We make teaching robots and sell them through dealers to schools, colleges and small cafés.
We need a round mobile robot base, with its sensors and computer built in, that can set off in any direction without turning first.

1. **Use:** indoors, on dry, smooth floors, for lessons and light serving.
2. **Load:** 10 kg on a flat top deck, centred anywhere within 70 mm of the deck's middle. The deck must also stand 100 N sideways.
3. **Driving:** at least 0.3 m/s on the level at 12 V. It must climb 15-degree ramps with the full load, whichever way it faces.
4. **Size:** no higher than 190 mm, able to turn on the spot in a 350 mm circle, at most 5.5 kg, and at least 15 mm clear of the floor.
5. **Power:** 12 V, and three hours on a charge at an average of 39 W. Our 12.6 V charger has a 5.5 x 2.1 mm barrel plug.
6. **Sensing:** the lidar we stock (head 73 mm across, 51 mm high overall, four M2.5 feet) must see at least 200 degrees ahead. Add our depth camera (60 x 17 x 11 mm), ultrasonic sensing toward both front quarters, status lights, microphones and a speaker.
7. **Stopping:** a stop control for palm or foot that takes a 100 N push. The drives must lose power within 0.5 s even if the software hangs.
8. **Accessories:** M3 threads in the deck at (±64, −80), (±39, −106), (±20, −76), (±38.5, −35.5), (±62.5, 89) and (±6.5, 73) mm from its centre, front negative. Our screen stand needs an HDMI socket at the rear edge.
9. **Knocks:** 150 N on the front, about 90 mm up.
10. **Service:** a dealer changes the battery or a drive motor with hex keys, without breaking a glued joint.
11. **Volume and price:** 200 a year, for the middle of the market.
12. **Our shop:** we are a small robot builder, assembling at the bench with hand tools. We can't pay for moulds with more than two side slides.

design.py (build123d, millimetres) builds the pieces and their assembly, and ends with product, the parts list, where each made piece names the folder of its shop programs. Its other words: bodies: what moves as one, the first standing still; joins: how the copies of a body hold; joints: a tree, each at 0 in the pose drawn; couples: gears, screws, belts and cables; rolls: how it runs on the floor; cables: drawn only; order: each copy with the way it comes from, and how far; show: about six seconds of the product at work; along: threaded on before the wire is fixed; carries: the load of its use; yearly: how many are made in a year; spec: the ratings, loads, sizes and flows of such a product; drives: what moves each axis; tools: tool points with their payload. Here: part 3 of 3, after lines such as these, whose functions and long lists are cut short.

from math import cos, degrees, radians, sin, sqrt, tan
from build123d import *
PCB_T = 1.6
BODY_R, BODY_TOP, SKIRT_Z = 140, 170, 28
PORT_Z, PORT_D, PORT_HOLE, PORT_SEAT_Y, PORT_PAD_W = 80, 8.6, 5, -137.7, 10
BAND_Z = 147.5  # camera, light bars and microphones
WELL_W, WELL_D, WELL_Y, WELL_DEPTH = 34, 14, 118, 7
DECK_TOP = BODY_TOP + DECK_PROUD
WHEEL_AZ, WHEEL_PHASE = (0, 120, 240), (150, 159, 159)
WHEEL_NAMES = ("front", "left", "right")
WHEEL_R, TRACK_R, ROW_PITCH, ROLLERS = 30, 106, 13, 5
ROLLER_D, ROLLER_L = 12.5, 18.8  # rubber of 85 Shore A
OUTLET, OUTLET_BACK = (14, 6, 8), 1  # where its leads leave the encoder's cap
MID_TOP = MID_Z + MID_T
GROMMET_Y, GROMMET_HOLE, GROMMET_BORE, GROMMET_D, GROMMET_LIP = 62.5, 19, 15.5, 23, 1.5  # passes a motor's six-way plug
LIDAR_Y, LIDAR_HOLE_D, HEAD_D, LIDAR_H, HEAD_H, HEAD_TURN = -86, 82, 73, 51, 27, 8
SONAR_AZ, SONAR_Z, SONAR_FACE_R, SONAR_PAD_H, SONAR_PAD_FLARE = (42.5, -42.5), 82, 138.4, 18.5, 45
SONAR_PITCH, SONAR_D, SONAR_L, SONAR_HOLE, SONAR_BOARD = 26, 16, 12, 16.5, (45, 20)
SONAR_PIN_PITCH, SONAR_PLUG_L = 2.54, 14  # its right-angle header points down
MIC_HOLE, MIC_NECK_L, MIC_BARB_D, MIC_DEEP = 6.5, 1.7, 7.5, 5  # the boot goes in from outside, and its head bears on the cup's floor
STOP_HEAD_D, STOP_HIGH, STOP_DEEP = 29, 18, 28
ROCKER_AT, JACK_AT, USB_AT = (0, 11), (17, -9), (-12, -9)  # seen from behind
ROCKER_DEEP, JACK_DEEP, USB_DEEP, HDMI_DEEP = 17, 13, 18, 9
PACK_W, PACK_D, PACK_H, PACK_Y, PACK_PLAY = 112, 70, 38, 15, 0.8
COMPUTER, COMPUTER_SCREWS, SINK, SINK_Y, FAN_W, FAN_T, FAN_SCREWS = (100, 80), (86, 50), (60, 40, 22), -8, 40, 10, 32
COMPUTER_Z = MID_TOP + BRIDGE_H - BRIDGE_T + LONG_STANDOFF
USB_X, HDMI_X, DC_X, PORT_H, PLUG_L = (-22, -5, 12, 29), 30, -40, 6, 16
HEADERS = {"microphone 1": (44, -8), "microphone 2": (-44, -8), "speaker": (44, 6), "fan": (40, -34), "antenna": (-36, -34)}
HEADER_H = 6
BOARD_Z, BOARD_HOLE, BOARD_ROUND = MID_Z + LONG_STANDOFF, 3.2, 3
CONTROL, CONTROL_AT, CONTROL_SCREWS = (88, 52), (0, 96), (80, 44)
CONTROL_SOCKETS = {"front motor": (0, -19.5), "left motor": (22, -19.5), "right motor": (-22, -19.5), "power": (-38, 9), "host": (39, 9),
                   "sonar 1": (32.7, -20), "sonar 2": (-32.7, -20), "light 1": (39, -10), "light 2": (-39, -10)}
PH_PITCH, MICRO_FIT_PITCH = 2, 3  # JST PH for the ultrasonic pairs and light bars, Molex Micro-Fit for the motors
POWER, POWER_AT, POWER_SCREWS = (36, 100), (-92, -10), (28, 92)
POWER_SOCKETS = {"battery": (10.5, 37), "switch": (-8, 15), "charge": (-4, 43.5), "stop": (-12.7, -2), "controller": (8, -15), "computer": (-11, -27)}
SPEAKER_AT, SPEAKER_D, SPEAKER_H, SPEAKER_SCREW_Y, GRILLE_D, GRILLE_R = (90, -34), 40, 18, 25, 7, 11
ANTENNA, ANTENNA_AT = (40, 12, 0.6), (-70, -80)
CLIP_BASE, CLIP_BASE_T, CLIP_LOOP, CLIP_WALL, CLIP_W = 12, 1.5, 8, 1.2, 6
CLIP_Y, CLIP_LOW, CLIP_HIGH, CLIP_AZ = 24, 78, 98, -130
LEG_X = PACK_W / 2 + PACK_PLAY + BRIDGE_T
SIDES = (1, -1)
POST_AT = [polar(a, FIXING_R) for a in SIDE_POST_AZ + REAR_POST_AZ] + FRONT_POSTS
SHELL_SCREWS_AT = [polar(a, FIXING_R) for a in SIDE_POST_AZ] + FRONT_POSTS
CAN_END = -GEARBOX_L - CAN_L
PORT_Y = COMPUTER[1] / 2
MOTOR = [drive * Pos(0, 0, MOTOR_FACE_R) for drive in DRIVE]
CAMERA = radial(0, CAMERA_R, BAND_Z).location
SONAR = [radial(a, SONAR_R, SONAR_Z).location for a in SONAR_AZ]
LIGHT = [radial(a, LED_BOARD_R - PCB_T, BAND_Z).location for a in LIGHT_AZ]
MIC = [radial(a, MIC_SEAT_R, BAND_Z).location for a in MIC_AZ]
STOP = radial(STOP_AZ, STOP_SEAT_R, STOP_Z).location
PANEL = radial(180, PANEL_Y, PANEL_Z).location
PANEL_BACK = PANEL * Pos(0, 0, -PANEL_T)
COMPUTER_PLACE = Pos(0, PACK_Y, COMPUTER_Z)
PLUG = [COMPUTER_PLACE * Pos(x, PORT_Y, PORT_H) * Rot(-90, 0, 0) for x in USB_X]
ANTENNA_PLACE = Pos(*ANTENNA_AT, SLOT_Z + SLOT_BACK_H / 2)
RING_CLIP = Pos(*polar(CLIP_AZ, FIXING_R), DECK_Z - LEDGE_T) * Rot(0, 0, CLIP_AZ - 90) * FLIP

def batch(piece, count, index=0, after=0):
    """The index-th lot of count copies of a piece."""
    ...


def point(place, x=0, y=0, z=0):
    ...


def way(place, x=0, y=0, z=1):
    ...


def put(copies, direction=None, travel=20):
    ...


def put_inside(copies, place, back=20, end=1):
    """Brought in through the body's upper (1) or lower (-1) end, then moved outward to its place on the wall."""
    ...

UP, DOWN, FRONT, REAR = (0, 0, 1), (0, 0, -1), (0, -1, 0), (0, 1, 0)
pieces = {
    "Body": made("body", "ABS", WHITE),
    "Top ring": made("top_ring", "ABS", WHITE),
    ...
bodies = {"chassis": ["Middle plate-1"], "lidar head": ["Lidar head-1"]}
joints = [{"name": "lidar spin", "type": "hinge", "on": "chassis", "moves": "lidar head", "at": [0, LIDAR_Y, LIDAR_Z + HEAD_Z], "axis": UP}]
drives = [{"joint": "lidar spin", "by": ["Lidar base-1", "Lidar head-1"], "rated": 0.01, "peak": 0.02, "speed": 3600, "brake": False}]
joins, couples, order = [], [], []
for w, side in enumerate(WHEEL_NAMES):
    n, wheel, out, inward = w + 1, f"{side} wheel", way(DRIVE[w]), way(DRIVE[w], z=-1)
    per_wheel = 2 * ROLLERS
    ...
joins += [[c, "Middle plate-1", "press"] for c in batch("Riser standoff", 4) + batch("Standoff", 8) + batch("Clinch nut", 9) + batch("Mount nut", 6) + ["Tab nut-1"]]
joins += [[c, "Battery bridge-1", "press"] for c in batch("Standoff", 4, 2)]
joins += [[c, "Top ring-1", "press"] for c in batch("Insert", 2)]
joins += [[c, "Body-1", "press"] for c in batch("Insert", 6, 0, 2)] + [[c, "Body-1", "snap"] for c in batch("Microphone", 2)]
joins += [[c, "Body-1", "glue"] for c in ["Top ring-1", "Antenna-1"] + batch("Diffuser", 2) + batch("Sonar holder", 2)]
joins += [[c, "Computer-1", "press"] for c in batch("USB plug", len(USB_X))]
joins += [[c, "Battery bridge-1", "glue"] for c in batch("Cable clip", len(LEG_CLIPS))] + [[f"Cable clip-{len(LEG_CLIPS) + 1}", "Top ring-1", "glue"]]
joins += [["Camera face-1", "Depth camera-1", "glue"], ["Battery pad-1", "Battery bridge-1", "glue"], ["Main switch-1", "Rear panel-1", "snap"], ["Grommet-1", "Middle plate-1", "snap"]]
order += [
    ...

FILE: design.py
    {"group": "shell", "steps": [
        put("Body-1"), put(batch("Insert", 2, 1), UP, 40), put(batch("Insert", 4, 1), REAR, 25), put_inside("@camera", CAMERA, 15), put(batch("Camera screw", 2, 1), UP, 40),
        *[step for k in (0, 1) for step in (put_inside(f"@sonar {k + 1}", SONAR[k], 20, -1), put_inside(f"@light {k + 1}", LIGHT[k]), put(f"Microphone-{k + 1}", way(MIC[k]), 10))],
        put("Stop button-1", way(STOP), STOP_DEEP + 5), put_inside("Stop nut-1", STOP, STOP_DEEP),
        put("Antenna-1", UP, 40), put("@rear panel", REAR, 50), put(batch("Panel screw", 4), REAR, 25), put("@top ring", UP)]},
    # The middle plate lies upside down while each drive is set on its dowels and screwed to it
    put("@middle plate"),
    *[step for w, side in enumerate(WHEEL_NAMES) for step in (put(f"@{side} drive", DOWN, 70), put(batch("Mount screw", 2, w), DOWN, 50))],
    put("Base plate-1", DOWN), put(batch("Base screw", 6), DOWN), put(batch("Post", len(POST_AT)), UP), put(batch("Post screw", len(POST_AT)), DOWN),
    put("Skirt-1", DOWN, 70), put(batch("Skirt screw", 3), DOWN, 50),
    put("@lidar", UP, 30), put(batch("Riser screw", 4), UP),
    put(["Controller board-1", "Power board-1", "Speaker-1", "Battery-1"], UP, 110), put(batch("Board screw", 8) + batch("Speaker screw", 2), UP),
    put("@bridge", UP, 50), put(batch("Bridge screw", 4), UP),
    put("Computer-1", UP, 30), put(batch("Board screw", 4, 2), UP), put("Fan-1", UP), put(batch("Fan screw", 4), UP), put(batch("USB plug", 2, 1), REAR, 15),
    put("@shell", UP, 150), put(batch("Shell screw", len(SHELL_SCREWS_AT)), UP), put("Front screw-1", FRONT),
    # The shell's leads are plugged in through the open top, and the battery's last
    {**put(batch("USB plug", 2)), "path": [[0, 12, 0], [0, 0, 60]]},
    put("Deck-1", UP), put(batch("Short deck screw", 2) + batch("Long deck screw", 2), UP),
]


def lead(d, colour, *way_points):
    """A cable along straight runs, with a bend of 3.3 diameters' radius at each corner."""
    p = [Vector(*q) for q in way_points]
    runs = [(b - a).normalized() for a, b in zip(p, p[1:])]
    through = [(p[0], runs[0])]
    for corner, before, after in zip(p[1:], runs, runs[1:]):
        half, radius = radians(before.get_angle(after)) / 2, 3.3 * d
        middle = corner + (after - before).normalized() * radius * (1 / cos(half) - 1)
        through += [(corner - before * radius * tan(half), before), (middle, (before + after).normalized()), (corner + after * radius * tan(half), after)]
    through.append((p[-1], runs[-1]))
    return {"d": d, "finish": f"{colour} rubber", "through": [["chassis", [round(v, 2) for v in at], [round(v, 4) for v in run]] for at, run in through]}


def down_to(board_at, socket, height, aside=0):
    """The last corner of a cable, and its end in a socket on one of the two boards."""
    x, y = board_at[0] + socket[0] + aside, board_at[1] + socket[1]
    return (x, y, height), (x, y, BOARD_Z + PCB_T)


def to_controller(socket, height, along=0):
    x, y = CONTROL_SOCKETS[socket]
    return down_to(CONTROL_AT, (x, y + along), height)


def to_power(socket, height, aside=0):
    return down_to(POWER_AT, POWER_SOCKETS[socket], height, aside)


def to_header(name, height, aside=0):
    x, y, z = point(COMPUTER_PLACE, *HEADERS[name], PCB_T + HEADER_H)
    return (x + aside, y, height), (x + aside, y, z)


def out_of(place, x, y, z, run):
    """A cable's start on a part, and its first corner, run further along the part's z."""
    return point(place, x, y, z), point(place, x, y, z + run)


def through_ring_clip(x, k):
    """A wire's straight run through the clip under the top ring; k picks the upper or the lower of a pair."""
    return [point(RING_CLIP, x, y, CLIP_BASE_T + CLIP_LOOP / 2 + 1.4 * k) for y in (12, -12)]


MOTOR_LEAD_Z, LEG_RUN_X, PORT_LEVEL, SONAR_LOOP_Z, SONAR_LOOP_BACK = 55.5, LEG_X + CLIP_BASE_T + CLIP_LOOP / 2, COMPUTER_Z + PORT_H, 52, 17
MOTOR_CORES = ((1.8, "red", -2.8), (3, "grey", 0), (1.8, "black", 2.8))
SONAR_CORES = (("red", -1.5), ("yellow", -0.5), ("green", 0.5), ("black", 1.5))
LIGHT_CORES = (("red", -0.5), ("black", 0.5))


def motor_lead(w, d, colour, pin):
    """From a gearmotor's cap, under the middle plate and through the grommet to its socket; pin is the core's place along the socket, k its place in the flat bundle."""
    x, y = CONTROL_SOCKETS[f"{WHEEL_NAMES[w]} motor"]
    high, socket, k = MOTOR_LEAD_Z - WHEEL_R, (x + pin, y + MICRO_FIT_PITCH / 2), -pin if x > 0 else pin
    if w == 0:
        rise = (k, GROMMET_Y - 5)
        return lead(d, colour, point(MOTOR[w], k, high, CAN_END - OUTLET_BACK - OUTLET[2]), (*rise, MOTOR_LEAD_Z), (*rise, 102), *down_to(CONTROL_AT, socket, 102))
    side, along = SIDES[w - 1], CAN_END - OUTLET_BACK - OUTLET[2] / 2 + k
    rise = (side * (4 + 0.9 * k), GROMMET_Y + 1.5)
    return lead(d, colour, point(MOTOR[w], side * OUTLET[0] / 2, high, along), point(MOTOR[w], side * 10, high, along), (side * (10 + k), 46, MOTOR_LEAD_Z),
                (*rise, MOTOR_LEAD_Z), (*rise, 96 - 1.2 * k), *down_to(CONTROL_AT, socket, 96 - 1.2 * k))


def sonar_lead(i, colour, k):
    """From the plug under the middle plate back up through the same slot, and along the bridge to the controller."""
    side, x, z, high = SIDES[i], k * SONAR_PIN_PITCH, -PCB_T - SONAR_PIN_PITCH / 2, 1.4 * k
    pin = side * k * PH_PITCH
    under = [point(SONAR[i], x, y, z - back) for y, back in ((-SONAR_BOARD[1] / 2 - SONAR_PLUG_L, 0), (SONAR_LOOP_Z - SONAR_Z, 0), (SONAR_LOOP_Z - SONAR_Z, SONAR_LOOP_BACK),
                                                             (CLIP_LOW + high - SONAR_Z, SONAR_LOOP_BACK))]
    return lead(1.1, colour, *under, (side * LEG_RUN_X, -50, CLIP_LOW + high), (side * LEG_RUN_X, 66, CLIP_LOW + high), (side * 50, 76 + pin, 88 + high),
                *to_controller(f"sonar {i + 1}", 88 + high, pin))

def light_lead(i, colour, k):
    """From the socket on the LED board's back, over the computer's leads and down to the controller."""
    side, pin = SIDES[i], k * PH_PITCH
    return lead(1.1, colour, *out_of(LIGHT[i], pin, 0, 0, side * pin - 24), (side * 80 + pin, 40, BAND_Z + pin), (side * 52, 70, 155 + pin),
                *to_controller(f"light {i + 1}", 155 + pin, side * pin))


# Supply rails
#   VBAT   9 to 12.6 V: battery > XT30 plug > 15 A blade fuse, on 1.5 mm2 wire. 8.7 A with all drives at their rating, 12 A for a moment.
#          The pack's own 12.6 V 2 A charger comes in through a 3 A fuse, with no drop; the pack's board balances the cells and watches their thermistor.
#   VSW    the same, behind the 16 A main switch and its 23 A Mega-Fit plug.
#   VMOT   5.4 A rated, 8.7 A peak: behind the 16 A relay, on 1 mm2 cores and a 10 A VH plug. 100 ohm across the contact charge the bridges' capacitors
#          and keep their brake alive, with too little current to turn a motor.
#   VCOMP  5 A fuse > computer, on 0.5 mm2 cores. Its own converter feeds camera, lidar, fan, speaker and rear socket: 28 W in all, 3.1 A at 9 V.
#   VLOGIC 2 A fuse > the controller's AP63205. +5V, 2 A: ultrasonic pairs, light bars and the regulator, 0.4 A in all. +3V3, 0.15 A: microcontroller, inertial sensor, encoders.
# Stop: the controller sees RUN fall and ramps the wheels down in 0.3 s (1.3 m/s2; a load that stands 100 high tips at 2.8). After 0.45 s, whatever the firmware does,
#   a hardware timer, accurate within 5%, lets the relay go and so cuts VMOT, and the break input of the controller's PWM sets the bridges to short the motors.
#   There is no holding brake: stopped on 15 degrees with 10 kg, it creeps at 0.03 m/s.
# Loads and inputs
#   Three gearmotors: four MOSFETs, a shunt and a DRV8701E each, which makes its own dead time, limits the current to 2.9 A and reports it; a wheel that stays at the limit for 2 s is switched off.
#     Each has two 0.5 mm2 wires and a four-core encoder lead (to timer inputs), through the grommet to one latched 5 A Micro-Fit socket.
#   Ultrasonic pairs: trigger and echo pins of the controller, four cores each. Light bars: a MOSFET on the controller, two cores each.
#   Rear USB socket, depth camera, controller and lidar (with its spin motor): the computer's four USB ports. Screen socket: its HDMI port.
#   Microphones, speaker, fan and antenna: headers of the computer.
# Plugs, from pin 1. Like leads are pinned alike; the controller's PH sockets on the -x side stand turned by half a turn.
#   Motor: M+ (red), encoder ground, M- (black), encoder A, +3V3, encoder B. Ultrasonic pair: +5V (red), trigger (yellow), echo (green), ground (black).
#   Light bar, at both ends: +5V (red), switched return (black).
cables = [
    *[motor_lead(w, *core) for w in range(len(WHEEL_AZ)) for core in MOTOR_CORES],
    *[lead(2.4, colour, (-44 + k, PACK_Y + PACK_D / 2, 91), (-44 + k, 63 + k, 91), (-81.5 - k, 63 + k, 91), *to_power("battery", 91, -k)) for colour, k in (("red", 2.5), ("black", -2.5))],
    *[lead(2.4, "red", *out_of(PANEL, ROCKER_AT[0] + 3.5 * k, ROCKER_AT[1], -ROCKER_DEEP, -12 + 1.5 * k), (-46, 95 + 1.5 * k, 140 - 1.4 * k), *through_ring_clip(2.4, k),
           *down_to(POWER_AT, (POWER_SOCKETS["switch"][0], POWER_SOCKETS["switch"][1] + 2.85 * k), 140 - 3 * k)) for k in SIDES],
    *[lead(1.4, "yellow", *out_of(STOP, 3 * k, 0, -STOP_DEEP, -12 - k), (-94, 50, 122 - 2 * k), (-108, 14, 122 - 2 * k),
           *down_to(POWER_AT, (POWER_SOCKETS["stop"][0], POWER_SOCKETS["stop"][1] + 1.25 * k), 122 - k)) for k in SIDES],
    *[lead(1.6, colour, *out_of(PANEL, JACK_AT[0] + 2 * k, JACK_AT[1], -JACK_DEEP, -14 + k), (-48, 89 + k, 122 - k), (-60, 84 + k, 150 - k), *through_ring_clip(-1.5, k),
           *to_power("charge", 140 - k, -2 * k)) for colour, k in (("red", 1), ("black", -1))],
    lead(5.5, "black", *reversed(to_power("controller", CLIP_HIGH)), (-LEG_RUN_X, 14, CLIP_HIGH), (-LEG_RUN_X, 58, CLIP_HIGH), *to_controller("power", CLIP_HIGH)),
    lead(3.5, "black", *out_of(COMPUTER_PLACE * Pos(DC_X, PORT_Y, PORT_H) * Rot(-90, 0, 0), 0, 0, 0, 14), (-68, 69, 112), (-68, -34, 112), *to_power("computer", 112)),
    lead(3.5, "black", *out_of(PLUG[0], 0, 0, PLUG_L, 12), (USB_X[0], 83, 147), (-USB_AT[0], 93, 147), *reversed(out_of(PANEL_BACK, *USB_AT, -USB_DEEP, -12))),
    lead(3.5, "black", *out_of(PLUG[1], 0, 0, PLUG_L, 12), (USB_X[1], 83, 156), (-50, -30, 156), *reversed(out_of(CAMERA, 0, 0, -8, -35))),
    lead(3, "black", *out_of(PLUG[2], 0, 0, PLUG_L, 12), *to_controller("host", 109)),
    lead(3, "black", *out_of(PLUG[3], 0, 0, PLUG_L, 11), (LEG_RUN_X, 82, PORT_LEVEL), (LEG_RUN_X, 56, CLIP_HIGH), (LEG_RUN_X, -22, CLIP_HIGH),
         (48, -46, 82.5), (48, LIDAR_Y + 20, 82.5), (28, LIDAR_Y + 20, 82.5)),
    lead(3.5, "black", (0, WELL_Y - 5, 155), (0, 96, 155), (HDMI_X, 60, 155), (HDMI_X, -38, 155), *reversed(out_of(COMPUTER_PLACE * Pos(HDMI_X, -PORT_Y, PORT_H) * Rot(90, 0, 0), 0, 0, 0, 13))),
    *[sonar_lead(i, *core) for i in (0, 1) for core in SONAR_CORES],
    *[light_lead(i, *core) for i in (0, 1) for core in LIGHT_CORES],
    *[lead(1.5, "black", *out_of(MIC[k], 0, 0, -MIC_DEEP, -7), (side * 125, 16, BAND_Z), (side * 100, 22, 140), *to_header(f"microphone {k + 1}", 140)) for k, side in enumerate(SIDES)],
    *[lead(1.2, colour, *out_of(Pos(*SPEAKER_AT, MID_TOP), k, 0, SPEAKER_H, 49), *to_header("speaker", 132, k)) for colour, k in (("red", 1.2), ("black", -1.2))],
    lead(1.6, "black", point(COMPUTER_PLACE, FAN_W / 2, SINK_Y - 8, PCB_T + SINK[2] + 3), point(COMPUTER_PLACE, HEADERS["fan"][0], SINK_Y - 8, PCB_T + SINK[2] + 3),
         *to_header("fan", COMPUTER_Z + PCB_T + SINK[2] + 3)),
    lead(1.1, "black", *out_of(ANTENNA_PLACE, 0, 0, ANTENNA[2], 6), (ANTENNA_AT[0], -36, 134), *to_header("antenna", 134)),
]


def glide(distance, seconds, scans):
    """Sideways: the front wheel rolls the whole way, and the rear ones turn back at half its rate while they run across on their rollers."""
    move = {"roll": distance, "lidar spin": 360 * scans}
    for w in (1, 2):
        move[f"{WHEEL_NAMES[w]} wheel"] = round(-degrees(distance * cos(radians(WHEEL_AZ[w])) / WHEEL_R), 1)
        across = degrees(distance * sin(radians(WHEEL_AZ[w])) / (ROLLER_D / 2))
        for row, sense in zip((2 * w, 2 * w + 1), SIDES):
            move |= {f"roller {row * ROLLERS + k + 1}": round(sense * across, 1) for k in range(ROLLERS)}
    return {"move": move, "seconds": seconds}


product = {
    "name": "Round three-wheel omni robot base",
    "yearly": 200,
    "pieces": pieces,
    "bodies": bodies,
    "joins": joins,
    "joints": joints,
    "couples": couples,
    "drives": drives,
    # The wheels' triangle has its sides 50 mm from the centre, so the load stands low, within 70 mm of the deck's middle. Without it the robot takes 15 degrees at any heading;
    # with it, 15 degrees nose uphill and 12 at other headings, where the uphill rollers would slip. The inertial sensor halves the speed on a slope.
    "tools": [{"on": "Deck-1", "at": [0, 0, DECK_TOP], "payload_kg": 10}],
    "carries": [{"on": ["Deck-1"], "newtons": 100}],
    "cables": cables,
    "order": order,
    "rolls": {"along": [1, 0, 0], "wheels": [["front wheel", *batch("Roller", 2 * ROLLERS)]]},
    "show": [glide(200, 1.5, 3), glide(-200, 3, 9), glide(0, 1.5, 12)],
    "spec": {
        "size": [2 * BODY_R, 2 * BODY_R, DECK_TOP], "grams": 5000, "volts": 12,
        "watts": 39, "run_hours": 3,
        "loads": [{"on": "Stop button-1", "newtons": 100, "way": way(STOP, z=-1)}, {"on": "Deck-1", "newtons": 100, "way": [1, 0, 0]},
                  {"on": "Body-1", "newtons": 150, "way": REAR, "at": [0, -BODY_R, PORT_Z + 12]}]},
}
